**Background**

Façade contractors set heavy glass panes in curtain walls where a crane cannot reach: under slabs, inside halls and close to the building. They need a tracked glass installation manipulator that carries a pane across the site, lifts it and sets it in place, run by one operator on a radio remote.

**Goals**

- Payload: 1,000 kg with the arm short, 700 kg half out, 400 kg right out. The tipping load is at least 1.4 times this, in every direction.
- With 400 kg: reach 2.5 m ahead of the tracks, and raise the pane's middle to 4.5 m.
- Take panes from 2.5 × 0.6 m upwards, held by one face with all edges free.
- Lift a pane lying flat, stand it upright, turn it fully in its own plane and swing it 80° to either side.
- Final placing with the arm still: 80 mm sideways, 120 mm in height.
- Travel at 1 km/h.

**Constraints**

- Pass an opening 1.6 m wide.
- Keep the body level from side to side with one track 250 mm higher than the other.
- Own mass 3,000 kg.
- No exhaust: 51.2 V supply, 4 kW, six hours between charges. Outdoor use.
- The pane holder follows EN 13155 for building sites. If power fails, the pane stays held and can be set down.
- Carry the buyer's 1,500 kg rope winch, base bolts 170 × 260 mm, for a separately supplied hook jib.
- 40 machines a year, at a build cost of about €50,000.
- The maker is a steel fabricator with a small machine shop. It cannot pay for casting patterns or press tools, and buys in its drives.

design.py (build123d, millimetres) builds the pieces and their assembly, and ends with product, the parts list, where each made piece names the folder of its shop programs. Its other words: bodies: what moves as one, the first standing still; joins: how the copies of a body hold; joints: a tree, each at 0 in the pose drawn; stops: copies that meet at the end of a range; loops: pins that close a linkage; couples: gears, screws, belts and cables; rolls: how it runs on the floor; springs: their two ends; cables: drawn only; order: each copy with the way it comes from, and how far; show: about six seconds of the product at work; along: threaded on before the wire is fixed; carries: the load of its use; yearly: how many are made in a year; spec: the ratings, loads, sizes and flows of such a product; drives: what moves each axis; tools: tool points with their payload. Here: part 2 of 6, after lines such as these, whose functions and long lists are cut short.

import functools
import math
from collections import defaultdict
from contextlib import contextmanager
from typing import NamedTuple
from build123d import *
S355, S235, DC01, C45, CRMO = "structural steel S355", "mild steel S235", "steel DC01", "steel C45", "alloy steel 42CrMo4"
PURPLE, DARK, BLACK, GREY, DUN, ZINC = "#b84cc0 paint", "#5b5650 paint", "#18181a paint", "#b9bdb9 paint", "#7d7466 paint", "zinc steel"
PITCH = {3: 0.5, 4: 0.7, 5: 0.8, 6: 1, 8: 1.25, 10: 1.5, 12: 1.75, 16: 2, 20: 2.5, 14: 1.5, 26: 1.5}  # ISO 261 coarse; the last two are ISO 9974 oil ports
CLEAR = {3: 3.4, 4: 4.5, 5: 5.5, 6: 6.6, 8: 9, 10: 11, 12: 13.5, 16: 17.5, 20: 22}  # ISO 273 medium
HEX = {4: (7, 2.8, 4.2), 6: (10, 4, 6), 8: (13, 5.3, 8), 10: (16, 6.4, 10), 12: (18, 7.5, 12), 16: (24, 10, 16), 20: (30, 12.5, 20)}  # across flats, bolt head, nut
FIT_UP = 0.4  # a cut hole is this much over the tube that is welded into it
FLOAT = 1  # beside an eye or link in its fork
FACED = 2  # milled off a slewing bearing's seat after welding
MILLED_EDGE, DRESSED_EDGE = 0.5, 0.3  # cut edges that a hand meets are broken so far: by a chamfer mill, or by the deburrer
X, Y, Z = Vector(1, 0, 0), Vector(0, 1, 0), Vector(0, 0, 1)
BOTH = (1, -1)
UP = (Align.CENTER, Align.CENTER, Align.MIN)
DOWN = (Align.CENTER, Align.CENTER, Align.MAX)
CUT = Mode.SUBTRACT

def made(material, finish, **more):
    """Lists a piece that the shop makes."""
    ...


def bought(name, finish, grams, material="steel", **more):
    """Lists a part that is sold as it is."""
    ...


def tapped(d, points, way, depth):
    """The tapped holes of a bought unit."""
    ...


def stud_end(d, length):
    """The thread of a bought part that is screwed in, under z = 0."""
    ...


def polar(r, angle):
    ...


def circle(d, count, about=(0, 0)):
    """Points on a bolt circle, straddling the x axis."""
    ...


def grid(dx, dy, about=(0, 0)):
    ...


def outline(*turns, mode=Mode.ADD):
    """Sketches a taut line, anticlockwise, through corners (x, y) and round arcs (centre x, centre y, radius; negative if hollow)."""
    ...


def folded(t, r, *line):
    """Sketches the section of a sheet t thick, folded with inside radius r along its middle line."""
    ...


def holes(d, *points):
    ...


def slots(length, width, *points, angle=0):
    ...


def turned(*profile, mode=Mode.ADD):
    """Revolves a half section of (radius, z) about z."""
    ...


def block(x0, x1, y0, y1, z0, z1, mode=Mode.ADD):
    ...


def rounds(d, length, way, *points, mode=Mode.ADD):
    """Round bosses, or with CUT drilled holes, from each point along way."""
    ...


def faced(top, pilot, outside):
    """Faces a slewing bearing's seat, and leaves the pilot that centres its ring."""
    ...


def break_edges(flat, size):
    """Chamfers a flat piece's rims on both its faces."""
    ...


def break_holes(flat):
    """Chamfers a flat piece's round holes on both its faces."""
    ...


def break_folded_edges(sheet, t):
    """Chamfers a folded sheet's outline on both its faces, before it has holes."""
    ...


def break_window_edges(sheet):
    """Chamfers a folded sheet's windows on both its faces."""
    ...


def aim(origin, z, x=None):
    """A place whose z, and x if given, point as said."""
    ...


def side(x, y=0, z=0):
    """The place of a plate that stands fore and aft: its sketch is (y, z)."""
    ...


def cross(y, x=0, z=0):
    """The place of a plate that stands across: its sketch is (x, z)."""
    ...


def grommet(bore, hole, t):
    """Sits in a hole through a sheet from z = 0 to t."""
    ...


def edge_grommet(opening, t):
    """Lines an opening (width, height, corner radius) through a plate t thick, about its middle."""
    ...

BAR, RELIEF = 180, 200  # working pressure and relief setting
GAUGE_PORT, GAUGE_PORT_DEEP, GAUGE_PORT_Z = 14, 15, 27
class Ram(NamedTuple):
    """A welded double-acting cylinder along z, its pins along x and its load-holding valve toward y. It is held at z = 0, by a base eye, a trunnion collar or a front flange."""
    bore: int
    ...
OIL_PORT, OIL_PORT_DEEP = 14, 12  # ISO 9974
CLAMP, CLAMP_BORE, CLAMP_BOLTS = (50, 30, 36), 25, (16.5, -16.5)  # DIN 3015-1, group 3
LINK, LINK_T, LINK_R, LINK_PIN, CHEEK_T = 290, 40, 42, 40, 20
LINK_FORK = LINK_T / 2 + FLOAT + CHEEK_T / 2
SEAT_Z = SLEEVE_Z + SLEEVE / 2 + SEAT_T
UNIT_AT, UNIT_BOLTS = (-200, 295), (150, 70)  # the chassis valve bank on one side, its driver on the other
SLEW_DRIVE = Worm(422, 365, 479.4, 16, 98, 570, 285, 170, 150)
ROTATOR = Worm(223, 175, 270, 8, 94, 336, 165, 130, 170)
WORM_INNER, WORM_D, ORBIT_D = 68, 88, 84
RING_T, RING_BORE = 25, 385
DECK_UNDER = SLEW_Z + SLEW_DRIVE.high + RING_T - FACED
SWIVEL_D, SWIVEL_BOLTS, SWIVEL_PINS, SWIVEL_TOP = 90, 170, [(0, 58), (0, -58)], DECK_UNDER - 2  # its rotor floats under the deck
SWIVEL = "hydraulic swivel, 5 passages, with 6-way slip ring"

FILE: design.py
@bought(SWIVEL, "steel", 5000, threads=tapped(8, [(*p, SWIVEL_TOP - SEAT_Z) for p in SWIVEL_PINS], -Z, 16))
def make_swivel_rotor_with_slip_ring():
    """Its shoulder and its thrust ring keep it in the swivel's body."""
    deck = SWIVEL_TOP - SEAT_Z
    with BuildPart() as rotor:
        turned((0, -69.9), (34, -69.9), (34, -60), (28, -60), (28, 60.1), (34, 60.1), (34, deck - 16), (68, deck - 16), (68, deck), (40, deck), (40, deck + 55), (26, deck + 55), (26, deck + 95), (0, deck + 95))
        rounds(8, 16, -Z, *((*p, deck) for p in SWIVEL_PINS), mode=CUT)
    return rotor.part


# ---------------------------------------------------------------- Deck, tower and counterweight
DECK_T, TOWER_T, WALL_T, SKIN = 10, 12, 8, 2
DECK_Z = DECK_UNDER + DECK_T
TAIL_Y, STEP_Y, NOSE_Y, ROOF_Z, SKIRT_Z = -1620, -950, 160, 1082, 578
REAR_X, FRONT_X, TAIL_X, CHANNEL_X, TOWER_X = 510, 570, 236, 180, 92  # outsides of the housings; insides of the tail webs, front housings and tower
BULK_Y = STEP_Y - WALL_T
REAR_KNEES = (-1525, ROOF_Z), (TAIL_Y, 965)
FRONT_KNEES = (-560, ROOF_Z), (NOSE_Y, 880)
BUMPER_T, BUMPER_Z = 6, 660
PIVOT, LIFT_BASE, MAIN_PIN = (-860, 1520), (-730, 1120), 50
TOWER_GRIP = 2 * (TOWER_X + TOWER_T)
DOUBLER, TOWER_PIN_HEAD, PIN_LOCK = (110, 8), 88, 36  # diameter and thickness; the locking screw stands so far above the pin's middle
TOWER_PIN_GRIP = TOWER_GRIP + 2 * DOUBLER[1]
BEAM_NOSE, BEAM_KNEE = (290, 690), (-330, 830)
BEAM_SLOPE = math.degrees(math.atan2(BEAM_NOSE[1] - BEAM_KNEE[1], BEAM_NOSE[0] - BEAM_KNEE[0]))
TOWER_THROAT = tuple(k + d for k, d in zip(BEAM_KNEE, polar(200, 90 + BEAM_SLOPE)))
NOSE_COVER_AT = Pos(0, *((a + b) / 2 for a, b in zip(BEAM_NOSE, BEAM_KNEE))) * Rot(BEAM_SLOPE, 0, 0)
NOSE_COVER, NOSE_COVER_BOLTS = (TOWER_GRIP, 620, 3), (TOWER_GRIP - TOWER_T, 520)
CROSS_WEBS_Y, CROSS_WEB_H = (275, -300), 68
SHELF_Z, SHELF_T, SHELF_X, SHELF_END = 1300, 16, (-150, 215), -1320
WINCH_AT, WINCH_BOLTS, WINCH_AXIS = (75, -1165), (170, 260), 145
VISOR, VISOR_Y, RADAR_BOLTS = (160, 110, 85), -1320, [(40, -30), (-40, -30)]
WEIGHT_TRAVEL, WEIGHT_W, WEIGHT_TOP, WEIGHT_T, WEIGHTS = 300, 424, 930, 25, 19
STRIP, STRIP_X, STRIP_Y, STRIP_BOLTS = (50, 600, 8), 180, -1300, [(0, y) for y in (-250, 0, 250)]
TRAY_T, TRAY_LIP, TRAY_FRONT, TRAY_WALL_Y, TRAY_WALL_T = 6, 674, -1005, -1080, 20
TRAY_X, TRAY_Z = TAIL_X - 2 * FLOAT, DECK_Z + STRIP[2]
HOLD_DOWN, HOLD_DOWN_SLOT = (20, 16, 560), 15  # each bar is set on a 1 mm feeler over the painted tray, and its bolts have 3 up and down in their slots
HOLD_DOWN_Z = TRAY_LIP + FLOAT + HOLD_DOWN[1] / 2
TRAY_FLOOR, TIE_Z, TIE_D, TIE_LENGTH, WEIGHT_RAM_Z = TRAY_Z + TRAY_T, 755, 20, 525, 690
WEIGHT_RAM = Ram(40, 25, WEIGHT_TRAVEL, STEP_Y - TRAY_WALL_Y, 50, "flange")
WEIGHT_REAR = TRAY_WALL_Y - TRAY_WALL_T - WEIGHTS * WEIGHT_T
CLEAT = (20, 40, 20)
REAR_CLEATS_Y, ROOF_CLEATS_Y, FRONT_CLEATS_Y, STEP_CLEATS_Z = (-1490, -1215), (-1450, -1110), (-215, 100), (900, 1040)
STEP_SCREW_X = FRONT_X - SKIN - CLEAT[1] / 2
PANEL, PANEL_Z, PANEL_HOLE = (232, 224, 60), 812, 22.3
PANEL_X = (TAIL_X + WALL_T + REAR_X - SKIN) / 2
LOUVRE, LOUVRE_PITCH = (90, 12, 5), (115, 24)
REAR_LOUVRES, FRONT_LOUVRES = ((-1390, 725), (3, 6)), ((-715, 850), (3, 13))  # middle, and columns by rows
TAIL_LAMP_AT, TAIL_LAMP_BOLTS, TAIL_LAMP_LEAD = (435, 622), [(59, 6), (-59, 6)], 12
HATCH, HATCH_T, HATCH_OPENING, HATCH_BOLTS = (220, 360, 14), 2, (170, 320, 10), (196, 220)  # width, length, corner
REAR_HATCH_Y, FRONT_HATCH_Y, GASKET_T, GASKET_SQUEEZE, CLINCH = -1250, -750, 3, 1, (8.7, 0.9, 11, 4)  # the nut's shank and body, across and high
HOSE_HOLE = 56
DUCT, DUCT_T, TOWER_SLOT = 90, 4, (190, 60)
LEAD_HOLE = 12
DUCT_Z = ROOF_Z - DUCT / 2
SIDE_WAY, SIDE_WAYS_AT, BOOM_WAY, BOOM_WAY_AT = (200, 70, 25), [(s * 385, DUCT_Z - 8) for s in BOTH], (66, 72, 14), (-142, DUCT_Z)  # cables through the bulkhead
TOWER_CLAMP_AT = (-880, 1230)
SOCKET_HOLE, SOCKET_BOLTS = 44, grid(47, 47)  # IEC 60309 16 A, flange 62 x 62
BREAKER_AT, BREAKER_BOLTS, EARTH_AT, HOUSING_EARTH = (-1390, 775), [(45, 0), (-45, 0)], (-262, -1480), (-1500, 930)

# ---------------------------------------------------------------- What stands on the deck: middle, bolt spacing
BATTERY, CHARGER, STANDBY = ((-372, -590), (280, 670)), ((-455, -30), (150, 320)), ((-300, -30), (60, 300))
TANK, POWER_UNIT, INVERTER = ((370, -770), (280, 320)), ((435, -270), (170, 200)), ((420, 60), (220, 100))
CONVERTER, CONTACTOR, RECEIVER = ((-383, -1505), (180, 80)), ((-385, -1190), (140, 80)), ((-400, -1350), (150, 100))
FUSE_BOX, LIMITER = ((-385, -1040), (200, 80)), ((280, -215), (80, 130))
VACUUM_SETS = [((374, y), (190, 170)) for y in (-1090, -1340)]
DECK_UNITS = [BATTERY, CHARGER, STANDBY, TANK, POWER_UNIT, INVERTER, CONVERTER, CONTACTOR, RECEIVER, FUSE_BOX, LIMITER, *VACUUM_SETS]
FOOT_T, DECK_BANK_AT, DECK_SENSOR_AT, BODY_DRIVER_AT = 6, (255, -440), (0, -620), (-1250, 900)
TANK_SIZE, TANK_T, TANK_LID_T = (330, 280, 270), 3, 8
TANK_FILTER, TANK_FILLER, TANK_OUTLET, TANK_DRAIN = (-70, 30), (90, 30), (65, -70), (0, -60)
HAND_PUMP_AT, HAND_PUMP_D, HAND_PUMP_BOLTS, STANDBY_H = (125, -35), 40, (40, -40), 130
TANK_PORT, TANK_BOSS, HOSE_END, PUMP_END = 26, (40, 24), 46, 200  # the port's thread; its boss, across and long; lengths of the hose end and of the pump
SUCTION_Z = DECK_Z + FOOT_T + TANK_SIZE[2] / 2 + TANK_OUTLET[1]
SENSOR_BOLTS, TRANSDUCER_H = [(32, 0), (-32, 0)], 48
BOX, BOX_WALL, LID_T, LID_BOLTS = (180, 110, 46), 3, 4, (166, 96)
BOARD, BOARD_Z, BOARD_BOLTS = (140, 84, 1.6), 18, (128, 72)
PLUG_X, PLUG_PEGS = 61, (24, 10.5, -3.16, -25.86)  # Molex Micro-Fit 43045 headers, whose pegs stand 4.32 ahead of pin 1


@made(S355, PURPLE)
def make_deck_plate():
    rear, front, tail = REAR_X - SKIN, FRONT_X, TAIL_Y + BUMPER_T
    right = [(rear, tail), (rear, BULK_Y), (front, BULK_Y), (front, NOSE_Y), (235, NOSE_Y), (130, 310)]
    with BuildPart() as plate:
        with BuildSketch():
            outline(*right, *((-x, y) for x, y in right[::-1]))
            holes(CLEAR[16], *circle(SLEW_DRIVE.outer_bolts, SLEW_DRIVE.count))
            holes(82, (0, 0))
            slots(20, 13.5, *SWIVEL_PINS, angle=90)  # the heads of two screws in the swivel's rotor stand in these, and only turn it
            holes(8, EARTH_AT, *(p for at, bolts in DECK_UNITS for p in grid(*bolts, at)))
            holes(CLEAR[6], *grid(*UNIT_BOLTS[::-1], DECK_BANK_AT))
            holes(6, *((s * STRIP_X, STRIP_Y + y) for s in BOTH for _, y in STRIP_BOLTS), *((DECK_SENSOR_AT[0] + x, DECK_SENSOR_AT[1]) for x, _ in SENSOR_BOLTS))
            with Locations((0, STRIP_Y)):
                RectangleRounded(240, 460, 40, mode=CUT)
            holes(30, (0, STEP_Y + 60))  # drain
            holes(60, Vector(TANK[0]) + TANK_DRAIN)  # the oil tank's drain plug
        extrude(amount=DECK_T)
        break_edges(plate, MILLED_EDGE)
        break_holes(plate)
    return plate.part


@made(S355, PURPLE)
def make_slew_ring_pad():
    with BuildPart() as ring:
        with BuildSketch():
            Circle(SLEW_DRIVE.outer_bolts / 2 + 35)
            holes(RING_BORE, (0, 0))
            holes(CLEAR[16], *circle(SLEW_DRIVE.outer_bolts, SLEW_DRIVE.count))
        extrude(amount=RING_T)
        faced(RING_T, SLEW_DRIVE.raceway, SLEW_DRIVE.case)
    return ring.part


@made(S355, PURPLE)
def make_tower_plate():
    with BuildPart() as plate:
        with BuildSketch():
            outline((STEP_Y, DECK_Z), (BEAM_NOSE[0], DECK_Z), BEAM_NOSE, (*TOWER_THROAT, -200), (*PIVOT, 75), (STEP_Y, SHELF_Z))
            holes(MAIN_PIN, PIVOT, LIFT_BASE)
            holes(CLEAR[8], *((y, z + PIN_LOCK) for y, z in (PIVOT, LIFT_BASE)))  # clear the locking screws' tips
            slots(*TOWER_SLOT, (DECK_BANK_AT[1], DECK_Z + 46))  # hoses
            holes(6, *((TOWER_CLAMP_AT[0] + y, TOWER_CLAMP_AT[1]) for y in CLAMP_BOLTS))
            holes(190, (-770, 870))  # reaches the counterweight cylinder
        extrude(amount=TOWER_T / 2, both=True)
        break_edges(plate, DRESSED_EDGE)
        for y in (NOSE_COVER_BOLTS[1] / 2, -NOSE_COVER_BOLTS[1] / 2):
            edge = side(0).inverse() * NOSE_COVER_AT * Pos(0, y, 0)
            rounds(6, 16, -Plane(edge).z_dir, edge.position, mode=CUT)
    return plate.part


@made(S355, PURPLE)
def make_tower_doubler():
    with BuildPart() as ring:
        with BuildSketch():
            Circle(DOUBLER[0] / 2)
            holes(MAIN_PIN, (0, 0))
            holes(8, (0, PIN_LOCK))
        extrude(amount=DOUBLER[1] / 2, both=True)
    return ring.part


@made(S355, PURPLE)
def make_bulkhead():
    right = [(FRONT_X, DECK_Z), (FRONT_X, ROOF_Z), (220, ROOF_Z), (TOWER_GRIP / 2, 1170), (TOWER_GRIP / 2, SHELF_Z)]
    with BuildPart() as plate:
        with BuildSketch():
            outline(*right, *((-x, z) for x, z in right[::-1]))
            holes(WEIGHT_RAM.rod + 4, (0, WEIGHT_RAM_Z))
            holes(CLEAR[10], *((x, WEIGHT_RAM_Z + z) for x, z in WEIGHT_RAM.bolts))
            holes(CLEAR[8], *((s * STEP_SCREW_X, z) for s in BOTH for z in STEP_CLEATS_Z))
            for opening, spots in ((SIDE_WAY, SIDE_WAYS_AT), (BOOM_WAY, [BOOM_WAY_AT])):
                with Locations(*spots):
                    RectangleRounded(*opening, mode=CUT)
        extrude(amount=WALL_T / 2, both=True)
        break_edges(plate, DRESSED_EDGE)
    return plate.part


@bought("rubber edge grommet for an opening 200 x 70 in 8 mm plate", "black rubber", 30, "rubber EPDM")
def make_side_way_grommet():
    return edge_grommet(SIDE_WAY, WALL_T)


@bought("rubber edge grommet for an opening 66 x 72 in 8 mm plate", "black rubber", 15, "rubber EPDM")
def make_boom_way_grommet():
    return edge_grommet(BOOM_WAY, WALL_T)


@made(S355, PURPLE)
def make_cross_web():
    with BuildPart() as plate:
        with BuildSketch():
            Rectangle(2 * TOWER_X, CROSS_WEB_H)
        extrude(amount=WALL_T / 2, both=True)
    return plate.part


@made(S355, PURPLE)
def make_tail_web():
    duct = [(BULK_Y - y, DUCT_Z + z) for y, z in ((0, -40), (DUCT - 5, -40), (DUCT - 5, 35), (0, 35))]
    with BuildPart() as plate:
        with BuildSketch():
            outline((TAIL_Y + BUMPER_T, DECK_Z), (BULK_Y, DECK_Z), *duct, (BULK_Y, ROOF_Z), *REAR_KNEES, (TAIL_Y, BUMPER_Z), (TAIL_Y + BUMPER_T, BUMPER_Z))
            holes(CLEAR[6], *grid(*UNIT_BOLTS, BODY_DRIVER_AT), *((BREAKER_AT[0] + y, BREAKER_AT[1]) for y, _ in BREAKER_BOLTS))
            slots(HOLD_DOWN_SLOT, CLEAR[8], *((STRIP_Y + y, HOLD_DOWN_Z) for _, y in STRIP_BOLTS), angle=90)
        extrude(amount=WALL_T / 2, both=True)
        break_edges(plate, DRESSED_EDGE)
    return plate.part


@made(DC01, PURPLE)
def make_cable_duct():
    back, leg = BULK_Y - DUCT + DUCT_T / 2, (DUCT - DUCT_T) / 2
    with BuildPart() as duct:
        with BuildSketch(Plane.YZ):
            folded(DUCT_T, DUCT_T, (BULK_Y, DUCT_Z + leg), (back, DUCT_Z + leg), (back, DUCT_Z - leg), (BULK_Y, DUCT_Z - leg))
        extrude(amount=TAIL_X, both=True)
        rounds(LEAD_HOLE, DUCT_T, -Z, (0, BULK_Y - DUCT / 2, ROOF_Z), mode=CUT)
    return duct.part


@bought(f"rubber grommet 6 x {LEAD_HOLE} x {DUCT_T}", "black rubber", 2, "rubber EPDM")
def make_lead_grommet():
    return grommet(6, LEAD_HOLE, DUCT_T)


@made(S355, PURPLE)
def make_bumper():
    right = [(REAR_X - SKIN, SKIRT_Z), (REAR_X - SKIN, BUMPER_Z), (TAIL_X, BUMPER_Z), (TAIL_X, DECK_Z)]
    with BuildPart() as plate:
        with BuildSketch():
            outline(*right, *((-x, z) for x, z in right[::-1]))
            holes(5, *((s * TAIL_LAMP_AT[0] + x, TAIL_LAMP_AT[1] + z) for s in BOTH for x, z in TAIL_LAMP_BOLTS))
            holes(LEAD_HOLE, *((s * TAIL_LAMP_AT[0], TAIL_LAMP_AT[1] + TAIL_LAMP_LEAD) for s in BOTH))  # the lamps' leads
        extrude(amount=BUMPER_T / 2, both=True)
        break_edges(plate, DRESSED_EDGE)
    return plate.part


@made(S235, PURPLE)
def make_hold_down_bar():
    with BuildPart() as bar:
        Box(*HOLD_DOWN)
        rounds(8, HOLD_DOWN[0], X, *((-HOLD_DOWN[0] / 2, 0, y) for _, y in STRIP_BOLTS), mode=CUT)
    return bar.part


@made(S235, PURPLE)
def make_cover_cleat():
    with BuildPart() as cleat:
        Box(*CLEAT, align=UP)
        Hole(4)
    return cleat.part


@made(S355, PURPLE)
def make_winch_shelf():
    with BuildPart() as plate:
        with BuildSketch():
            outline((SHELF_X[0] + 15, SHELF_END + 15, 15), (SHELF_X[1] - 15, SHELF_END + 15, 15), (SHELF_X[1], STEP_Y - 60), (TOWER_GRIP / 2, STEP_Y), (-TOWER_GRIP / 2, STEP_Y), (SHELF_X[0], STEP_Y - 120))
            holes(12, *grid(*WINCH_BOLTS, WINCH_AT))
        extrude(amount=SHELF_T)
        break_edges(plate, DRESSED_EDGE)
    return plate.part


@made(S355, PURPLE)
def make_shelf_gusset():
    with BuildPart() as plate:
        with BuildSketch():
            outline((BULK_Y, SHELF_Z), (SHELF_END + 70, SHELF_Z), (SHELF_END + 70, SHELF_Z - 25), (BULK_Y, ROOF_Z + 15))
        extrude(amount=WALL_T / 2, both=True)
    return plate.part


@made(DC01, PURPLE)
def make_radar_visor():
    w, deep, high = VISOR
    with BuildPart() as visor:
        with BuildSketch(Plane.XZ):
            folded(3, 3, (1.5 - w / 2, -high), (1.5 - w / 2, -1.5), (w / 2 - 1.5, -1.5), (w / 2 - 1.5, -high))
        extrude(amount=deep / 2, both=True)
        with BuildSketch():
            with Locations(*RADAR_BOLTS):
                SlotOverall(22, CLEAR[6])
        extrude(amount=-3, mode=CUT)
    return visor.part


@bought("reversing radar with sounder, 24 V 3 W", DUN, 500, "PBT", threads=tapped(6, RADAR_BOLTS, -Z, 12))
def make_reversing_radar():
    with BuildPart() as radar:
        block(-62, 62, -48, 0, -70, 0)
        fillet(radar.edges().filter_by(Axis.Y), 8)
        rounds(30, 3, -Y, (30, -48, -40), (-30, -48, -40))
        rounds(6, 12, -Z, *RADAR_BOLTS, mode=CUT)
    return radar.part


@made(DC01, PURPLE)
def make_nose_cover():
    with BuildPart() as cover:
        with BuildSketch():
            RectangleRounded(*NOSE_COVER[:2], 6)
            holes(CLEAR[6], *grid(*NOSE_COVER_BOLTS))
        extrude(amount=NOSE_COVER[2])
        break_edges(cover, DRESSED_EDGE)
    return cover.part


@made("PA6", "black plastic")
def make_tray_slide_strip():
    with BuildPart() as strip:
        Box(*STRIP, align=UP)
        with Locations(*((*p, STRIP[2]) for p in STRIP_BOLTS)):
            CounterSinkHole(CLEAR[6] / 2, 1.12 * 6 + 1, counter_sink_angle=90)
    return strip.part


@made(S235, PURPLE)
def make_counterweight_tray():
    leg = TRAY_X - TRAY_T / 2
    with BuildPart() as tray:
        with BuildSketch():
            folded(TRAY_T, 8, (-leg, TRAY_LIP), (-leg, TRAY_Z + TRAY_T / 2), (leg, TRAY_Z + TRAY_T / 2), (leg, TRAY_LIP))
        extrude(amount=TRAY_FRONT - TAIL_Y - WALL_T)
        break_folded_edges(tray, TRAY_T)
    return tray.part


@made(S355, PURPLE)
def make_tray_lip():
    with BuildPart() as lip:
        with BuildSketch():
            RectangleRounded(90, TRAY_LIP - TRAY_Z, 6)
        extrude(amount=WALL_T / 2, both=True)
    return lip.part


@made(S355, PURPLE, threads=tapped(TIE_D, [(0, TIE_Z, TRAY_WALL_T / 2)], -Z, TRAY_WALL_T))
def make_tray_wall():
    with BuildPart() as wall:
        with BuildSketch():
            outline((-200, TRAY_FLOOR), (200, TRAY_FLOOR), (200, TRAY_FLOOR + 40), (0, TIE_Z, 50), (-200, TRAY_FLOOR + 40))
            holes(TIE_D, (0, TIE_Z))
        extrude(amount=TRAY_WALL_T / 2, both=True)
        with Locations((0, WEIGHT_RAM_Z, TRAY_WALL_T / 2)):
            CounterSinkHole(CLEAR[12] / 2, 1.12 * 12 + 0.5, counter_sink_angle=90)
    return wall.part


@made(S235, GREY)
def make_counterweight_plate():
    with BuildPart() as plate:
        with BuildSketch():
            with Locations((0, (TRAY_FLOOR + WEIGHT_TOP) / 2)):
                RectangleRounded(WEIGHT_W, WEIGHT_TOP - TRAY_FLOOR, 6)
            with Locations((127, 862), (-127, 862)):
                RectangleRounded(106, 32, 10, mode=CUT)  # hand holds
            holes(25, (0, TIE_Z))
        extrude(amount=WEIGHT_T)
        break_edges(plate, DRESSED_EDGE)
    return plate.part


@made(S235, GREY)
def make_counterweight_washer():
    with BuildPart() as washer:
        with BuildSketch():
            Circle(30)
            holes(CLEAR[TIE_D], (0, 0))
        extrude(amount=TRAY_T)
    return washer.part


@functools.cache
def make_tie_rod():
    with BuildPart() as rod:
        Cylinder(TIE_D / 2, TIE_LENGTH, align=DOWN)
    return rod.part


# ---------------------------------------------------------------- Housings
REAR_WALL = [(TAIL_Y, SKIRT_Z), (BULK_Y, SKIRT_Z), (BULK_Y, ROOF_Z), *REAR_KNEES]
FRONT_WALL = [(STEP_Y, DECK_Z), (NOSE_Y, DECK_Z), *FRONT_KNEES[::-1], (STEP_Y, ROOF_Z)]


def louvre_places(s, louvres):
    (y, z), (columns, rows) = louvres
    return [(s * y + LOUVRE_PITCH[0] * (i - (columns - 1) / 2), z + LOUVRE_PITCH[1] * (j - (rows - 1) / 2)) for j in range(rows) for i in range(columns)]


def side_wall(s, corners, louvres, screws_y):
    """A housing's outer wall seen from outside, s being the sign of its side."""
    length, width, high = LOUVRE
    with BuildPart() as hood:
        with BuildSketch(Plane.YZ):
            outline((-width / 2, 0), (width / 2, 0), (-width / 2, high))
        extrude(amount=length / 2, both=True)
        with BuildSketch(Plane.XZ):
            outline((-length / 2, 0), (length / 2, 0), (length / 2 - high, high), (high - length / 2, high))
        extrude(amount=width, both=True, mode=Mode.INTERSECT)
    dressed = chamfer(hood.faces().sort_by(Axis.Y)[0].edges().sort_by(Axis.Z)[1:], DRESSED_EDGE)
    with BuildPart() as wall:
        with BuildSketch():
            outline(*[(s * y, z) for y, z in corners][::s])
            holes(CLEAR[8], *((s * y, DECK_Z + CLEAT[0] / 2) for y in screws_y))
        extrude(amount=SKIN)
        break_edges(wall, DRESSED_EDGE)
        for form, z, mode in ((dressed, SKIN, Mode.ADD), (hood.part, 0, CUT)):
            with Locations(*((*p, z) for p in louvre_places(s, louvres))):
                add(form, mode=mode)
        with Locations(*((x, y - width / 2, z) for x, y in louvre_places(s, louvres) for z in (SKIN, high))):
            Box(length - 2 * high, DRESSED_EDGE * math.sqrt(2), DRESSED_EDGE * math.sqrt(2), rotation=(45, 0, 0), mode=CUT)  # both edges of the louvre's mouth, dressed
    return wall.part


@made(DC01, PURPLE)
def make_left_rear_wall():
    return side_wall(-1, REAR_WALL, REAR_LOUVRES, REAR_CLEATS_Y)


@made(DC01, PURPLE)
def make_right_rear_wall():
    return side_wall(1, REAR_WALL, REAR_LOUVRES, REAR_CLEATS_Y)


@made(DC01, PURPLE)
def make_left_front_wall():
    return side_wall(-1, FRONT_WALL, FRONT_LOUVRES, FRONT_CLEATS_Y)


@made(DC01, PURPLE)
def make_right_front_wall():
    return side_wall(1, FRONT_WALL, FRONT_LOUVRES, FRONT_CLEATS_Y)


@made(DC01, PURPLE)
def make_front_inner_wall():
    with BuildPart() as wall:
        with BuildSketch():
            outline(*FRONT_WALL)
            with Locations((DECK_BANK_AT[1], DECK_Z)):  # open below, so that the housing lifts off its hoses
                RectangleRounded(TOWER_SLOT[0] + 10, 220, 20, mode=CUT)
        extrude(amount=SKIN / 2, both=True)
        break_edges(wall, DRESSED_EDGE)
    return wall.part


def hatch_opening(at):
    with BuildSketch(Plane(at)) as opening:
        RectangleRounded(*HATCH_OPENING)
        with Locations(*grid(*HATCH_BOLTS)):
            Circle(CLINCH[0] / 2)
    extrude(opening.sketch, -SKIN, mode=CUT)


REAR_HATCH, FRONT_HATCH = Pos(0, REAR_HATCH_Y, ROOF_Z), Pos(0, FRONT_HATCH_Y, ROOF_Z) * Rot(0, 0, 90)


@made(DC01, PURPLE)
def make_rear_housing_top():
    (knee_y, _), (_, knee_z) = REAR_KNEES
    half = PANEL_X - TAIL_X - WALL_T
    with BuildPart() as top:
        with BuildSketch(Plane.YZ):
            folded(SKIN, SKIN, (BULK_Y, ROOF_Z - SKIN / 2), (knee_y + SKIN / 2, ROOF_Z - SKIN / 2), (TAIL_Y + SKIN / 2, knee_z), (TAIL_Y + SKIN / 2, BUMPER_Z))
        extrude(amount=half, both=True)
        break_folded_edges(top, SKIN)
        with BuildSketch(Plane(cross(TAIL_Y, 0, PANEL_Z))):
            RectangleRounded(PANEL[0] - 2 * SKIN, PANEL[1] - 2 * SKIN, 3)
        extrude(amount=-SKIN, mode=CUT)
        rounds(CLEAR[8], SKIN, -Z, *((s * (half - CLEAT[0] / 2), y, ROOF_Z) for s in BOTH for y in ROOF_CLEATS_Y), mode=CUT)
        hatch_opening(REAR_HATCH)
        break_window_edges(top)
    return top.part


@made(DC01, PURPLE)
def make_front_housing_top():
    (knee_y, _), (_, knee_z) = FRONT_KNEES
    with BuildPart() as top:
        with BuildSketch(Plane.YZ):
            folded(SKIN, SKIN, (STEP_Y, ROOF_Z - SKIN / 2), (knee_y, ROOF_Z - SKIN / 2), (NOSE_Y - SKIN / 2, knee_z - SKIN / 2), (NOSE_Y - SKIN / 2, DECK_Z))
        extrude(amount=(FRONT_X - CHANNEL_X) / 2 - SKIN, both=True)
        break_folded_edges(top, SKIN)
        hatch_opening(FRONT_HATCH)
        break_window_edges(top)
    return top.part


@made(DC01, PURPLE)
def make_hatch_cover():  # over the isolator, fuses and breaker, the vacuum filters, the battery, and the oil filter and dipstick
    with BuildPart() as cover:
        with BuildSketch():
            RectangleRounded(*HATCH)
            holes(CLEAR[6], *grid(*HATCH_BOLTS))
        extrude(amount=HATCH_T)
        break_edges(cover, DRESSED_EDGE)
    return cover.part


@made("foam", "black foam")
def make_hatch_gasket():  # closed-cell EPDM, self-adhesive
    with BuildPart() as gasket:
        with BuildSketch():
            RectangleRounded(*HATCH)
            RectangleRounded(*HATCH_OPENING, mode=CUT)
            holes(CLEAR[6], *grid(*HATCH_BOLTS))
        extrude(amount=GASKET_T)
    return gasket.part


@functools.cache
def make_clinch_nut():
    shank, deep, body, high = CLINCH
    with BuildPart() as nut:
        turned((3, -deep), (shank / 2, -deep), (shank / 2, 0), (body / 2, 0), (body / 2, high), (3, high))
    return nut.part


# Controls on the recessed panels, as seen from behind
LEFT_CONTROLS = {"stop": (17, 2), "key": (80, 45), "meter": (82, -62), "lamps": [(-32, 68), (8, 68)], "switches": [(-78, z) for z in (75, 25, -25, -75)]}
RIGHT_CONTROLS = {"gauges": [(12, 2), (80, 2)], "buzzer": (-60, 2), "meter": (78, -62)}
INLET_AT, OUTLET_AT = (20, -68), (-60, -68)


def control_panel(controls, mains):
    """A pan whose four flanges are welded behind the housing's window."""
    w, h, deep = PANEL
    with BuildPart() as pan:
        for plane, across, along in ((Plane.XZ, w, h), (Plane.YZ, h, w)):
            leg = (across - SKIN) / 2
            with BuildSketch(plane):
                folded(SKIN, SKIN, (-leg, deep), (-leg, -SKIN / 2), (leg, -SKIN / 2), (leg, deep))
            extrude(amount=along / 2 - 3 * SKIN, both=True)
        rounds(PANEL_HOLE, SKIN, -Z, *(p for at in controls.values() for p in (at if isinstance(at, list) else [at])), mode=CUT)
        rounds(SOCKET_HOLE, SKIN, -Z, mains, mode=CUT)
        rounds(CLEAR[4], SKIN, -Z, *(Vector(mains) + p for p in SOCKET_BOLTS), mode=CUT)
    return pan.part


@made(DC01, PURPLE)
def make_left_control_panel():
    return control_panel(LEFT_CONTROLS, INLET_AT)


@made(DC01, PURPLE)
def make_right_control_panel():
    return control_panel(RIGHT_CONTROLS, OUTLET_AT)


STEM = [{"male": True, "d": 22, "pitch": 1.5, "from": [0, 0, -0.5], "to": [0, 0, -14]}]  # IEC 60947-5-1, 22 mm mounting
STOP_BUTTON, GAUGE, TAIL_LAMP = "emergency stop switch on a yellow disc, 22 mm mounting, latching mushroom, 2 NC 24 V 6 A", "panel vacuum gauge 63, -1 to 0 bar, on a bulkhead fitting M22", "LED tail and warning lamp with wire guard, 24 V 5 W"


def stem():
    turned((0, -42), (9, -42), (9, -14), (11, -14), (11, 0), (0, 0))


@bought("panel nut M22 x 1.5", "grey plastic", 4, "PA6", threads=[{"male": False, "d": 22, "pitch": 1.5, "from": [0, 0, 0], "to": [0, 0, 6]}])
def make_panel_nut():
    with BuildPart() as nut:
        with BuildSketch():
            RegularPolygon(15.5, 6)
            holes(22, (0, 0))
        extrude(amount=6)
    return nut.part


@bought(STOP_BUTTON, "yellow plastic", 45, "PA6", threads=STEM)
def make_emergency_stop_body():
    with BuildPart() as body:
        stem()
        turned((0, 0), (26, 0), (26, 2), (15, 2), (15, 11), (9, 11), (9, 20), (0, 20))
    return body.part


@bought(STOP_BUTTON, "red plastic", 14, "PA6")
def make_emergency_stop_head():
    with BuildPart() as head:
        with Locations((0, 0, 20)):
            Cylinder(20, 19, align=UP)
        fillet(head.edges().group_by(Axis.Z)[-1], 9)
    return head.part


@bought("ignition switch with key, 22 mm mounting, 60 V 10 A", "chrome", 70, threads=STEM)
def make_key_switch():
    with BuildPart() as switch:
        stem()
        turned((0, 0), (15, 0), (15, 12), (10, 18), (0, 18))
        block(-1, 1, -11, 11, 18, 42)
    return switch.part


@bought("panel selector switch 22 mm, 2 positions, 24 V 6 A", "black plastic", 35, "PA6", threads=STEM)
def make_selector_switch():
    with BuildPart() as switch:
        stem()
        turned((0, 0), (14, 0), (14, 9), (12, 11), (0, 11))
        block(-3, 3, -12, 12, 11, 24)
    return switch.part


@bought("illuminated push button 22 mm, 24 V 0.5 W, 1 NO", "white plastic", 30, "PC", threads=STEM)
def make_lit_button():
    with BuildPart() as button:
        stem()
        turned((0, 0), (14, 0), (14, 6), (11, 7), (9, 11), (0, 12))
    return button.part


@bought("panel buzzer with flashing lamp, 22 mm mounting, 24 V 0.5 W, 95 dB, IP65", "white plastic", 25, "PC", threads=STEM)
def make_vacuum_buzzer():
    with BuildPart() as buzzer:
        stem()
        turned((0, 0), (14, 0), (14, 10), (11, 13), (2, 13), (2, 10), (0, 10))
    return buzzer.part


@bought("digital panel meter, 22 mm mount, 20 to 60 V 0.5 W", "black plastic", 50, "ABS", threads=STEM)
def make_panel_meter():
    with BuildPart() as meter:
        stem()
        Box(54, 32, 10, align=UP)
        block(-22, 22, -10, 10, 9, 10, mode=CUT)
    return meter.part


@bought("panel inlet IEC 60309, 230 V 16 A, 2 poles and earth, with spring lid and terminal shroud, IP44", "#2f7fc0 plastic", 140, "PA6")
def make_mains_inlet():
    with BuildPart() as inlet:
        with BuildSketch():
            RectangleRounded(62, 62, 6)
            holes(CLEAR[4], *SOCKET_BOLTS)
        extrude(amount=6)
        turned((0, -42), (12, -42), (21, -30), (21, 6), (24, 6), (24, 36), (27, 36), (27, 42), (20, 46), (0, 46))
        block(-10, 10, 20, 31, 6, 42)  # the lid's hinge
    return inlet.part


@bought("twin panel socket GB 1002, 230 V 10 A, 2 poles and earth, shuttered, with terminal shroud", "#8fbbe6 plastic", 110, "PC")
def make_mains_outlet():
    with BuildPart() as socket:
        with BuildSketch():
            RectangleRounded(72, 80, 5)
            holes(CLEAR[4], *SOCKET_BOLTS)
        extrude(amount=6)
        turned((0, -42), (12, -42), (21, -30), (21, 0), (0, 0))
        with BuildSketch(Plane.XY.offset(6)):
            with GridLocations(34, 0, 2, 1):
                with PolarLocations(8, 3, 90):
                    Rectangle(7, 2)  # the pins' slots
        extrude(amount=-4, mode=CUT)
    return socket.part


@bought("residual current circuit breaker and fuse, 230 V 16 A 30 mA, in an IP65 box with earth bar and cable glands", "grey plastic", 520, "PC", threads=tapped(6, BREAKER_BOLTS, Z, 11))
def make_mains_breaker():
    with BuildPart() as box:
        Box(120, 80, 60, align=UP)
        fillet(box.edges().filter_by(Axis.Z), 6)
        block(-20, 20, -25, 25, 60, 66)  # the flap over its lever
        rounds(6, 11, Z, *BREAKER_BOLTS, mode=CUT)
    return box.part

@bought("earth stud M8 with ring terminal and serrated washer", "brass", 18, "brass", threads=stud_end(8, 10))
def make_earth_stud():
    with BuildPart() as stud:
        turned((0, -10), (4, -10), (4, 0), (8, 0), (8, 3), (0, 3))
        with BuildSketch(Plane.XY.offset(3)):
            RegularPolygon(HEX[8][0] / 2, 6, major_radius=False)
        extrude(amount=HEX[8][1])
    return stud.part


@bought(GAUGE, "chrome", 110, threads=STEM)
def make_vacuum_gauge():
    with BuildPart() as gauge:
        stem()
        turned((0, 0), (31, 0), (31, 20), (29, 22), (27, 22), (27, 17), (0, 17))
    return gauge.part


@bought(GAUGE, "white paint", 8, "aluminium")
def make_vacuum_gauge_dial():
    with BuildPart() as dial:
        rounds(54, 1.5, Z, (0, 0, 17))
        with BuildSketch(Plane.XY.offset(18.5)):
            with PolarLocations(22, 11, -45, 270, endpoint=True):
                Rectangle(6, 1)
        extrude(amount=-0.5, mode=CUT)
        with BuildSketch(Plane.XY.offset(18.5)):
            outline((0, 0, 3), (10, 16, 0.5))
        extrude(amount=1.5)
    return dial.part


@bought(TAIL_LAMP, "#b8641c plastic", 160, "PC")
def make_tail_lamp():
    with BuildPart() as lamp:
        with BuildSketch(Plane.XY.offset(4)):
            SlotOverall(100, 40)
        extrude(amount=20)
        fillet(lamp.edges().group_by(Axis.Z)[-1], 8)
    return lamp.part


@bought(TAIL_LAMP, "#4a3428 paint", 140)
def make_tail_lamp_guard():
    with BuildPart() as guard:
        with BuildSketch():
            RectangleRounded(136, 52, 20)
            holes(CLEAR[5], *TAIL_LAMP_BOLTS)
        extrude(amount=4)
        for x in (-32, -11, 11, 32):
            with BuildSketch(Plane.YZ.offset(x)):
                folded(2.5, 8, (-23, 2), (-23, 27), (23, 27), (23, 2))
            extrude(amount=1.25, both=True)
        block(-46, 46, -1.25, 1.25, 26, 29)
    return guard.part


# ---------------------------------------------------------------- Power, hydraulics and controls
def foot(unit):
    """A unit's base plate with its four bolt holes."""
    dx, dy = unit[1]
    block(-dx / 2 - 12, dx / 2 + 12, -dy / 2 - 12, dy / 2 + 12, 0, FOOT_T)
    rounds(CLEAR[8], FOOT_T, Z, *grid(dx, dy), mode=CUT)


def finned_case(w, length, high, fins):
    block(-w / 2, w / 2, -length / 2, length / 2, 0, high)
    with GridLocations(w, length / fins, 2, fins - 1):
        Box(16, length / fins - 3, high, align=UP, mode=CUT)


@bought("LiFePO4 battery 51.2 V 300 Ah, 16 cells, with management board and thermistors", "#30343a paint", 112000)
def make_battery():
    with BuildPart() as battery:
        Box(345, 630, 240, align=UP)
        fillet(battery.edges().filter_by(Axis.Z), 10)
        block(-166, 166, -308, 308, 240, 246)
        foot(BATTERY)
        rounds(26, 18, Z, (-50, -270, 246), (50, -270, 246))  # terminals
    return battery.part


@bought("battery charger, 110 to 240 V AC in, 58.4 V 40 A out", "aluminium", 5000, "aluminium")
def make_charger():
    with BuildPart() as charger:
        finned_case(180, 290, 85, 12)
        foot(CHARGER)
    return charger.part


@bought("DC standby supply 24 V 10 A: LiFePO4 12 Ah with charger, management board, thermistor, fuse and supply-failed contact", "#30343a paint", 3400)
def make_standby_supply():
    with BuildPart() as unit:
        Box(84, 270, STANDBY_H, align=UP)
        fillet(unit.edges().filter_by(Axis.Z), 6)
        foot(STANDBY)
    return unit.part


@bought("motor inverter 48 V 150 A, CAN", "aluminium", 2200, "aluminium")
def make_inverter():
    with BuildPart() as inverter:
        finned_case(190, 120, 65, 12)
        foot(INVERTER)
    return inverter.part


@bought("DC converter 48 V to 24 V 30 A, fused", "aluminium", 1800, "aluminium")
def make_converter():
    with BuildPart() as converter:
        finned_case(150, 100, 60, 10)
        foot(CONVERTER)
    return converter.part


@bought("main contactor 48 V 200 A with 150 A fuse and isolator", "black plastic", 1300, "PBT")
def make_main_contactor():
    with BuildPart() as contactor:
        foot(CONTACTOR)
        rounds(60, 75, Z, (-22, 0, 0))
        block(20, 52, -45, 45, 0, 40)
        rounds(10, 12, Z, (-22, 15, 75), (-22, -15, 75), (36, 30, 40), (36, -30, 40))
    return contactor.part


@bought("fuse box IP65: 58 V fuses of 50 A (charger) and 25 A (converter); 24 V fuses, 3 of 10 A (valve drivers), 2 of 10 A (front vacuum set, standby supply), 5 of 3 A (leads); two-channel safety relay 24 V 30 A",
        "black plastic", 1100, "PA6")
def make_fuse_box():
    with BuildPart() as box:
        Box(176, 104, 60, align=UP)
        fillet(box.edges().filter_by(Axis.Z), 6)
        foot(FUSE_BOX)
    return box.part


@bought("rated capacity limiter, two channels, EN 13000: 4 pressure inputs, CAN, safety relay and sounder, 24 V 6 W, IP66", "aluminium", 900, "aluminium")
def make_load_limiter():
    with BuildPart() as limiter:
        Box(104, 110, 48, align=UP)
        fillet(limiter.edges().filter_by(Axis.Z), 6)
        foot(LIMITER)
    return limiter.part


@bought(f"pressure transducer 0 to 250 bar, 4 to 20 mA, M{GAUGE_PORT} x {PITCH[GAUGE_PORT]} with seal, 24 V 0.5 W, IP67", "steel", 80, "stainless steel 304", threads=stud_end(GAUGE_PORT, 12))
def make_pressure_transducer():
    with BuildPart() as sensor:
        turned((0, -12), (GAUGE_PORT / 2, -12), (GAUGE_PORT / 2, 0), (9, 0), (9, TRANSDUCER_H - 12), (6, TRANSDUCER_H - 10), (6, TRANSDUCER_H), (0, TRANSDUCER_H))
        with BuildSketch():
            RegularPolygon(9.5, 6, major_radius=False)
        extrude(amount=8)
    return sensor.part


@bought("radio remote receiver with safety relay, CAN, 24 V 5 W", "#d8a81c plastic", 900, "PA6")
def make_radio_receiver():
    with BuildPart() as receiver:
        Box(122, 115, 55, align=UP)
        fillet(receiver.edges().filter_by(Axis.Z), 8)
        foot(RECEIVER)
    return receiver.part


@bought(f"hydraulic power unit: 48 V 4 kW motor, 3000 rpm, two-stage gear pump 4 + 4 cm3 with unloading valve, relief valve {RELIEF} bar", "#30343a paint", 31000)
def make_power_unit():
    with BuildPart() as unit:
        foot(POWER_UNIT)
        block(-50, 50, -100, 100, 0, 40)
        rounds(140, 290, Y, (0, -90, 95))
        rounds(110, 40, -Y, (0, -90, 95))
        block(-42, 42, -PUMP_END, -130, 50, 140)  # the pump
        rounds(34, 30, -Y, (0, -PUMP_END, SUCTION_Z - DECK_Z))  # its suction hose's end
        block(-35, 35, 100, 180, 150, 185)  # terminal box
    return unit.part


@bought("vacuum set: 24 V 120 W piston pump for 0.8 bar of vacuum, filter, check valve, 4 L tank, release valve and digital vacuum switch", "#30343a paint", 6500)
def make_vacuum_set():
    with BuildPart() as unit:
        with Locations((-30, 0, 0)):
            Cylinder(65, 330, align=UP)
        fillet(unit.edges().group_by(Axis.Z)[-1], 40)
        foot(VACUUM_SETS[0])
        rounds(64, 140, Y, (68, -70, 36))
        block(42, 94, 15, 65, 60, 110)  # pump head
        block(-45, -15, -20, 20, 325, 365)  # valve and switch
    return unit.part


@bought("proportional valve bank, 6 sections with manual overrides, 12 coils 24 V 0.8 A, 25 L/min, 210 bar", "#30343a paint", 9000, threads=tapped(6, grid(*UNIT_BOLTS), Z, 16))
def make_valve_bank():
    with BuildPart() as bank:
        Box(180, 96, 55, align=UP)
        with Locations((0, 0, 55)):
            with GridLocations(29, 56, 6, 2):
                Cylinder(13, 50, align=UP)
        rounds(6, 16, Z, *grid(*UNIT_BOLTS), mode=CUT)
    return bank.part


@bought("two-axis inclinometer with gyroscope, CAN, 24 V 1 W", "black plastic", 150, "PBT")
def make_inclinometer():
    with BuildPart() as sensor:
        with BuildSketch():
            RectangleRounded(78, 44, 8)
            holes(CLEAR[6], *SENSOR_BOLTS)
        extrude(amount=4)
        Box(46, 44, 22, align=UP)
    return sensor.part


DRIVER_BOX = "die-cast enclosure 180 x 110 x 50, IP66, with a clear lid, two cable glands and a vent"


@bought(DRIVER_BOX, DARK, 620, "aluminium", threads=tapped(6, grid(*UNIT_BOLTS), Z, 11) + tapped(3, [(*p, BOARD_Z) for p in grid(*BOARD_BOLTS)], -Z, 9) + tapped(4, [(*p, BOX[2]) for p in grid(*LID_BOLTS)], -Z, 11))
def make_driver_box():
    w, h, high = BOX
    with BuildPart() as box:
        with BuildSketch():
            RectangleRounded(w, h, 6)
        extrude(amount=high)
        block(BOX_WALL - w / 2, w / 2 - BOX_WALL, BOX_WALL - h / 2, h / 2 - BOX_WALL, BOX_WALL, high, mode=CUT)
        rounds(12, high, Z, *grid(*LID_BOLTS))
        rounds(14, 14, Z, *grid(*UNIT_BOLTS))
        rounds(7, BOARD_Z, Z, *grid(*BOARD_BOLTS))
        rounds(26, 18, X, (w / 2, 18, 30), (w / 2, -18, 30))
        rounds(16, 18 + BOX_WALL, X, (w / 2 - BOX_WALL, 18, 30), (w / 2 - BOX_WALL, -18, 30), mode=CUT)
        rounds(6, 11, Z, *grid(*UNIT_BOLTS), mode=CUT)
        rounds(3, 9, -Z, *((*p, BOARD_Z) for p in grid(*BOARD_BOLTS)), mode=CUT)
        rounds(4, 11, -Z, *((*p, high) for p in grid(*LID_BOLTS)), mode=CUT)
    return box.part


@bought(DRIVER_BOX, "clear", 95, "PC")
def make_driver_box_lid():
    with BuildPart() as lid:
        with BuildSketch():
            RectangleRounded(*BOX[:2], 6)
            holes(CLEAR[4], *grid(*LID_BOLTS))
        extrude(amount=LID_T)
    return lid.part


@made("FR4", "green")
def make_valve_driver_board():
    with BuildPart() as board:
        with BuildSketch():
            Rectangle(*BOARD[:2])
            holes(3.2, *grid(*BOARD_BOLTS))
            holes(3, *((PLUG_X + 4.32, y) for y in PLUG_PEGS))
        extrude(amount=BOARD[2])
    return board.part


@made(DC01, BLACK)
def make_oil_tank_trough():
    w, length, high = TANK_SIZE
    leg = (w - TANK_T) / 2
    with BuildPart() as trough:
        with BuildSketch(Plane.XZ):
            folded(TANK_T, TANK_T, (-leg, high), (-leg, TANK_T / 2), (leg, TANK_T / 2), (leg, high))
        extrude(amount=length / 2 - TANK_T, both=True)
        rounds(TANK_BOSS[0] + FIT_UP, TANK_T, Z, TANK_DRAIN, mode=CUT)
    return trough.part


def tank_end(*outlet):
    with BuildPart() as end:
        with BuildSketch():
            Rectangle(TANK_SIZE[0], TANK_SIZE[2])
            for at in outlet:
                holes(TANK_BOSS[0] + FIT_UP, at)
        extrude(amount=TANK_T / 2, both=True)
    return end.part


@made(DC01, BLACK)
def make_oil_tank_rear_end():
    return tank_end()


@made(DC01, BLACK)
def make_oil_tank_front_end():
    return tank_end(TANK_OUTLET)


@made(S355, BLACK, threads=tapped(TANK_PORT, [(0, 0, TANK_BOSS[1])], -Z, TANK_BOSS[1]))
def make_oil_tank_outlet():  # an ISO 9974 port, for the suction hose and for the drain plug
    with BuildPart() as socket:
        Cylinder(TANK_BOSS[0] / 2, TANK_BOSS[1], align=UP)
        Hole(TANK_PORT / 2)
    return socket.part


@bought(f"hose end M{TANK_PORT} x {PITCH[TANK_PORT]} with captive NBR seal, swivelling, for 19 mm suction hose", ZINC, 190, threads=stud_end(TANK_PORT, 16))
def make_suction_hose_end():
    with BuildPart() as end:
        turned((0, -16), (TANK_PORT / 2, -16), (TANK_PORT / 2, 0), (12, 0), (12, 14), (17, 14), (17, HOSE_END), (0, HOSE_END))
        with BuildSketch():
            RegularPolygon(16, 6, major_radius=False)
        extrude(amount=10)
        Hole(8)
    return end.part


@bought(f"screw plug DIN 908 M{TANK_PORT} x {PITCH[TANK_PORT]} with captive NBR seal, hexagon socket 12", ZINC, 76, threads=stud_end(TANK_PORT, 16))
def make_drain_plug():
    with BuildPart() as plug:
        turned((0, -16), (TANK_PORT / 2 - 1, -16), (TANK_PORT / 2, -15), (TANK_PORT / 2, 0), (15.5, 0), (15.5, 4), (0, 4))
        with BuildSketch(Plane.XY.offset(4)):
            RegularPolygon(6, 6, major_radius=False)
        extrude(amount=-9, mode=CUT)
    return plug.part


@made(S235, BLACK)
def make_oil_tank_lid():
    with BuildPart() as lid:
        with BuildSketch():
            Rectangle(*TANK_SIZE[:2])
            holes(62, TANK_FILTER)
            holes(20, TANK_FILLER)
            holes(HAND_PUMP_D + 2, HAND_PUMP_AT)
            holes(8, *((HAND_PUMP_AT[0], HAND_PUMP_AT[1] + y) for y in HAND_PUMP_BOLTS))
            holes(8, *((TANK_FILTER[0], TANK_FILTER[1] + s * 52) for s in BOTH))
        extrude(amount=TANK_LID_T)
    return lid.part


@made(S235, BLACK)
def make_oil_tank_foot():
    with BuildPart() as bar:
        with BuildSketch():
            RectangleRounded(30, TANK[1][1] + 26, 5)
            holes(CLEAR[8], (0, TANK[1][1] / 2), (0, -TANK[1][1] / 2))
        extrude(amount=FOOT_T)
    return bar.part


@bought("tank-top return filter, 10 micron, 40 L/min", "aluminium", 900, "aluminium")
def make_return_filter():
    with BuildPart() as unit:
        with BuildSketch():
            outline((0, -52, 12), (0, 0, 40), (0, 52, 12), (0, 0, 40))
            holes(CLEAR[8], (0, 52), (0, -52))
        extrude(amount=8)
        turned((0, -170), (30, -170), (30, 0), (36, 0), (36, 48), (0, 48))
    return unit.part


@bought(f"tank-top hand pump with gasket, 12 cm3 a stroke, check valve and relief valve {RELIEF} bar, and a plug-in lever", "#30343a paint", 2200)
def make_hand_pump():
    r = HAND_PUMP_D / 2
    with BuildPart() as pump:
        with BuildSketch():
            outline((0, HAND_PUMP_BOLTS[1], 11), (0, 0, r + 8), (0, HAND_PUMP_BOLTS[0], 11), (0, 0, r + 8))
            holes(CLEAR[8], *((0, y) for y in HAND_PUMP_BOLTS))
        extrude(amount=8)
        turned((0, -230), (6, -230), (6, -80), (r, -80), (r, 0), (r + 5, 0), (r + 5, 32), (8, 32), (8, 38), (13, 38), (13, 62), (10, 62), (10, 42), (0, 42))  # the lever's socket is on top
    return pump.part


@bought("filler breather with dipstick, M20", "black plastic", 80, "PA6", threads=stud_end(20, 12))
def make_filler_breather():
    with BuildPart() as cap:
        turned((0, -120), (2, -120), (2, -12), (10, -12), (10, 0), (22, 0), (22, 26), (18, 30), (0, 30))
    return cap.part


WINCH = "hydraulic rope winch 1500 kg: orbital motor with encoder, planetary gearbox, spring-applied brake, 25 m of 8 mm rope"
WINCH_HALF, WINCH_R = 100, 105
WINCH_PORTS = [(-WINCH_HALF - x, 0, WINCH_AXIS + 60) for x in (104, 72)]


@bought(WINCH, "#3a342e paint", 28000, threads=tapped(OIL_PORT, WINCH_PORTS, Y, OIL_PORT_DEEP))
def make_winch_frame():
    with BuildPart() as frame:
        block(-WINCH_HALF - 14, WINCH_HALF + 14, -145, 145, 0, 10)
        for s in BOTH:
            with BuildSketch(Plane.YZ.offset(s * (WINCH_HALF + 8))):
                outline((-138, 5), (138, 5), (0, WINCH_AXIS, WINCH_R + 4))
            extrude(amount=6, both=True)
        rounds(130, 36, X, (WINCH_HALF + 10, 0, WINCH_AXIS))
        rounds(140, 46, -X, (-WINCH_HALF - 10, 0, WINCH_AXIS))  # brake
        rounds(70, 210, -X, (-WINCH_HALF - 10, 0, WINCH_AXIS))
        rounds(ORBIT_D + 6, 100, X, (-WINCH_HALF - 220, 0, WINCH_AXIS))
        rounds(60, 2 * WINCH_HALF + 10, X, (-WINCH_HALF - 5, 0, WINCH_AXIS))
        for y, z, d in ((0, WINCH_AXIS + WINCH_R + 18, 34), (-WINCH_R - 8, WINCH_AXIS - 10, 12)):  # rope presser and tie bar
            rounds(d, 2 * WINCH_HALF + 28, X, (-WINCH_HALF - 14, y, z))
        block(-WINCH_HALF - 118, -WINCH_HALF - 58, 0, 32, WINCH_AXIS, WINCH_AXIS + 76)  # brake valve
        block(-WINCH_HALF - 14, WINCH_HALF + 14, -153, -145, 0, 45)  # rear rail, and its two bolts
        with BuildSketch(Plane(cross(-153, 0, 26))):
            with GridLocations(140, 0, 2, 1):
                RegularPolygon(HEX[12][0] / 2, 6, major_radius=False)
        extrude(amount=HEX[12][1])
        rounds(OIL_PORT, OIL_PORT_DEEP, Y, *WINCH_PORTS, mode=CUT)
        rounds(CLEAR[12], 10, Z, *grid(*WINCH_BOLTS), mode=CUT)
    return frame.part


@bought(WINCH, "#6a5f52 paint", 17000)
def make_winch_drum():
    turns = [(84 + 4 * (k % 2), 5 * k - 90) for k in range(37)]
    with BuildPart() as drum:
        turned((30.05, -WINCH_HALF), (WINCH_R - 3, -WINCH_HALF), (WINCH_R - 3, -90), *turns, (WINCH_R - 3, 90), (WINCH_R - 3, WINCH_HALF), (30.05, WINCH_HALF))
    return drum.part


# ---------------------------------------------------------------- Boom (y along it from the foot pin, z square to it, sections drawn in)
BOOM_RANGE, STAGE = (-10, 70), 875
TUBE_WALLS, TUBE_R, PAD_GAP = (10, 10, 8), 16, 10
SECTIONS = [(180, 220, 60, 1550), (140, 180, 64, 1645), (100, 140, 68, 1790)]  # width, height, from, to
BOOM_X, BOOM_Z = SECTIONS[0][0] / 2, SECTIONS[0][1] / 2
SHIM = 1.5  # under each wear pad; 0.5 to 3 as the tubes measure, and more as the pad wears
WEAR_PAD, WEAR_BOLTS, WEAR_RECESS = (90, 85, PAD_GAP - SHIM - 0.3), [(20, 0), (-20, 0)], 1.2
PAD_KEEPER, KEEPER_BARS, KEEPER_BOLTS = (106, 6), (24, 36), (36, 0, -36)  # wide and thick; its bars ahead of the pad and behind it
PAD_STOP, TAIL_LAND = (64, 10, 6), 14
KEEPER_BOLT_Y = (WEAR_PAD[1] + KEEPER_BARS[0]) / 2
MOUTH_BAND_Y = 1516
PLATE_T, HEAVY_T, FOOT_BOSS = 16, 25, 80
LIFT_EYE = (950, -170)
LIFT_RAM = Ram(80, 45, 520, 772, 90, "eye", MAIN_PIN, (90, 86), 0.3, gauged=True)
LIFT_X, LIFT_GRIP = LIFT_RAM.tube / 2 + FLOAT, 2 * (BOOM_X + PLATE_T)
TELE_X, TELE_Z, TELE_ANCHOR, TELE_PIN = 45, 172, 190, 30
COLLAR_Y, HEAD_PLATE_Y = 1570, 1695
TELE_BASE = COLLAR_Y - 45
TELE_RAMS = (Ram(63, 40, STAGE, TELE_BASE - TELE_ANCHOR, 73, "eye", TELE_PIN, (40, 40), 0.8, bare=160, padded=True),
             Ram(63, 40, STAGE, HEAD_PLATE_Y - COLLAR_Y, 73, "flange", valve=0.375, padded=True))
TELE_VALVE, SELECTOR_W, SELECTOR_COIL = (40, 80, 40), 50, (36, 56)
VALVE_PORTS, SELECTOR_BOLTS = [(-15, 10), (15, 30)], [(15, 10), (-15, 30)]  # in a valve's right face, along it and up
BOOM_CLAMPS = [(240, -69), (690, -69), (690, 69)]  # on the boom's right side
TELE_FORK = TELE_RAMS[0].eyes[0] / 2 + FLOAT + PLATE_T / 2
TELE_GRIP = 2 * TELE_FORK + PLATE_T
CHAIN_X, CHAIN_W, CHAIN_H, CHAIN_PITCH, CHAIN_LINKS, CHAIN_ENDS = -193, 132, 50, 62.5, 45, (1100, 1560)
CHAIN_TRAY, CHAIN_TRAY_T, CHAIN_BRACKETS = (-185, 1160), 3, (200, 480, 760)
CHAIN_BOLTS, CHAIN_FOOT, TRAY_SCREWS, FEED_Z = (45, -45), 8, (35, -35), -80
HOSE_EYE, HOSE_EYE_ROD, HOSE_EYE_BEND = (110, 72), 10, 15  # between its legs' middles, and high
HOOD_X, HOOD_Y, HOOD_Z, HOOD_T, HOOD_LIP = (-269, 226), (1505, 1795), 287, 4, 40
HOOD_BOLTS = [(x, HEAD_PLATE_Y + HEAVY_T / 2) for x in (-220, -70, 60)]
HOOD_LAMPS, HOOD_CAMERA, CAMERA_LEGS = [(-175, 1770), (165, 1770)], (0, 1770), [(45, 0), (-45, 0)]
LAMP_LEADS = [(x + 26, 1740) for x, _ in (*HOOD_LAMPS, (-26, 0))]
HEAD_BANK_AT, HEAD_DRIVER_AT, BOOM_SENSOR_AT = (-190, 120), (126, 1605), (280, -55)

# ---------------------------------------------------------------- Wrist (from the tilt pin; head bracket as the boom, yoke with y toward the pane)
TILT_AT, TILT_RANGE, SHIFT_TRAVEL, LIFT_TRAVEL = (1985, -590), (-100, 20), 100, 150
SHIFT_RODS, SHIFT_ROD, SHIFT_BOSS, SHIFT_AT = [(-135, 685), (-135, 425)], 60, (90, 160), (-135, 555)
BRACKET_X, YOKE_T, YOKE_HOLE = 130, 16, 64
BRACKET_GRIP = 2 * (BRACKET_X + CHEEK_T)
YOKE_X = BRACKET_GRIP / 2 + 2 * FLOAT
YOKE_GRIP = 2 * (YOKE_X + YOKE_T)
SHIFT_RAM = Ram(63, 32, SHIFT_TRAVEL, BRACKET_GRIP / 2 - SHIFT_TRAVEL / 2 - SECTIONS[2][0] / 2, 73, "flange", through=True, thread=16)  # pulls 42 kN; the loaded bushes drag 14 to 26
ROCKER_AT, ROCKER, TILT_LINK, YOKE_PIN_AT, TRUNNION_AT = (-100, 105), 310, 265, (140, 65), (20, 700)
TILT_LEVER = 0.119  # metres; the shortest, with the pads tipped right up
TILT_RAM = Ram(100, 45, 355, 325, 114, "trunnion", LINK_PIN, (2 * (BRACKET_X - FLOAT), LINK_T), 0.7)
ROCKER_X = LINK_FORK + CHEEK_T + FLOAT
STUB, STUB_FLANGE, STUB_BOLTS = 53, (90, 10), 68
POST_Y, YOKE_FLOOR, YOKE_ROOF = 450, -150, 321
YOKE_BACK, YOKE_FRONT, TURN_BOLTS = 130, 570, grid(186, 186) + grid(260, 70)
TURN_D, TURN_LENGTH = 234, 200
TURN_FLANGE, TURN_SHAFT, TURN_PIN, TURN_PINS = 190, 90, (25, 23), [(58, 52), (-58, 52), (0, -75)]  # three drive pins, across and high, carry the torque
VANE_BORE, VANE_W, VANE_ARC, VANE_SWING, VANE_EFFICIENCY = 200, 130, 50, 184, 0.8  # the actuator's chamber; seals, bearings and back pressure take a fifth
TURN_CC = VANE_W * (VANE_BORE**2 - TURN_SHAFT**2) / 8000  # a radian: 518, or 1.63 L for the half turn
TURN_TORQUE = int(round(BAR / 10 * TURN_CC * VANE_EFFICIENCY, -2))  # 7500 N m, of which the rated pane and the head take 6600 with the pads down
POST_LOW, POST_HIGH = YOKE_FLOOR + 3 + HEAVY_T, YOKE_ROOF - 3 - HEAVY_T  # inside faces of the post's plates
POST_X, LIFT_ROD, LIFT_ROD_X, LIFT_RAM_Y = 110, 50, 65, 85
SPINE, SPINE_Y = (150, 50, 6, 10), -75  # width, depth, wall, corner
HEAD_Z = (POST_LOW + POST_HIGH) / 2
CARRIAGE_BOSS, CARRIAGE_HALF, NECK = (76, 250), 104, 215
FINE_RAM = Ram(50, 30, LIFT_TRAVEL, POST_HIGH - HEAD_Z - LIFT_TRAVEL / 2 - CARRIAGE_HALF, 60, "flange", dowelled=True)  # the guide rods take the pane's moment
YOKE_SENSOR_AT, YOKE_EYE_AT = (0, 330), (50, -45)
UNION_D, UNION_BACK, UNION_BOLTS, UNION_PINS = 60, 75, 84, [(-55, 10), (-55, -10)]
ROTATOR_Y, UNION_H = NECK + HEAVY_T - FACED, ROTATOR.high - 2 * FACED  # the union stands between the two pilots

# ---------------------------------------------------------------- Pad beam (z toward the pane from the rotator's face, y along the arms)
HUB_T, SOCKET, SOCKET_WALL, HUB_SOCKET, ARM, ARM_ENDS, PAD_Y = PLATE_T - FACED, 70, 4.5, 460, 60, (10, 890), 680
ARM_PLAY = (SOCKET - ARM) / 2 - SOCKET_WALL  # set bolts press each arm onto the far wall of its socket
HUB_SOCKET_Z, ARM_Z, PAD_SOCKET_Z = (HUB_T + SOCKET / 2 - k * ARM_PLAY for k in range(3))
HUB_PINS, PAD_SOCKET, PAD_PINS, CROSS_HOLE = (70, 190), 220, (70, -70), 13
CLAMP_BAR, SET_BOLTS, HUB_CLAMP_Y = (30, 120, 12), (45, -45), sum(HUB_PINS) / 2
PORT_HEAD, PORT_HEAD_X, HEAD_PORTS_Z, HOSE_TAIL = (24, 60, 68), 62, (32, 56), 28  # the union's rotor stands through the hub plate, with two ports to each circuit
PAD_RING, STUD_PLATE, STUDS = (200, 8, 56), (370, 240, 8), (320, 190)
SADDLE_W, SADDLE_Y, SADDLE_EAR = 140, 45, (18, 35)
STUD_D, STUD_STOP, STUD_BASE, STUD_TAP, PAD_GIVE = 20, 29, (50, 16), (12, 28), 6
PAD_SPRING, SPRING_LENGTH = (6, 44, 68), 52  # wire, outside, free length: 960 N each, and the rated pane's moment gives 880
O_RING, O_RING_SEAT, STUD_WASHER = (14, 2), 1.5, (13, 37, 3)  # bore and cord; ISO 7093 M12
STUD_PLATE_Z = PAD_SOCKET_Z + SOCKET / 2 + PAD_RING[2]
STUD_LENGTH = STUD_PLATE[2] + SPRING_LENGTH + STUD_BASE[1]
PAD, PAD_R, PAD_T = (500, 850), 90, 15
PAD_Z = STUD_PLATE_Z + STUD_LENGTH
# Each vacuum circuit has 0.34 m2 of the two pads, and pulls 24 kN at the 0.7 bar under which the limiter blocks lifting. On dry glass (friction 0.5) both hold 2.4 times the rated pane upright,
# and one alone 1.2 times. Twice the load on one circuit, which EN 13155 asks on a building site without a second hold, is met to 600 kg upright, and to 1000 kg with the pane flat;
# the load limiter blocks a heavier upright pane, and one that is not confirmed as wiped dry.
VACUUM_BAR, SEALS = 0.8, [(PAD[0] - 10, PAD[1] - 10, PAD_R - 5), (390, 510, 50)]
SEAL_W, SEAL_T, SEAL_GROOVE = 15, 20, 6  # soft closed-cell EPDM, which follows bowed glass
RIB, RIBS_Y = (280, 20, 8), (35, 105, 175, 290, 365)  # the pane comes down on these, with the seals squeezed 30%
PAD_PORTS = [(80, 210), (80, 325)]
PAD_FACE = PAD_Z + PAD_T - SEAL_GROOVE + SEAL_T


def pad_seats(k, y, outside):
    """The four wear pads' places round section k, on its outside or its inside: z looks away from the wall, and y along the boom."""
    w, h = SECTIONS[k][:2]
    s = 1 if outside else -1
    return [aim(Y * y + way * (half - TUBE_WALLS[k] * (not outside)), way * s, Y.cross(way * s)) for way, half in ((Z, h / 2), (-Z, h / 2), (X, w / 2), (-X, w / 2))]
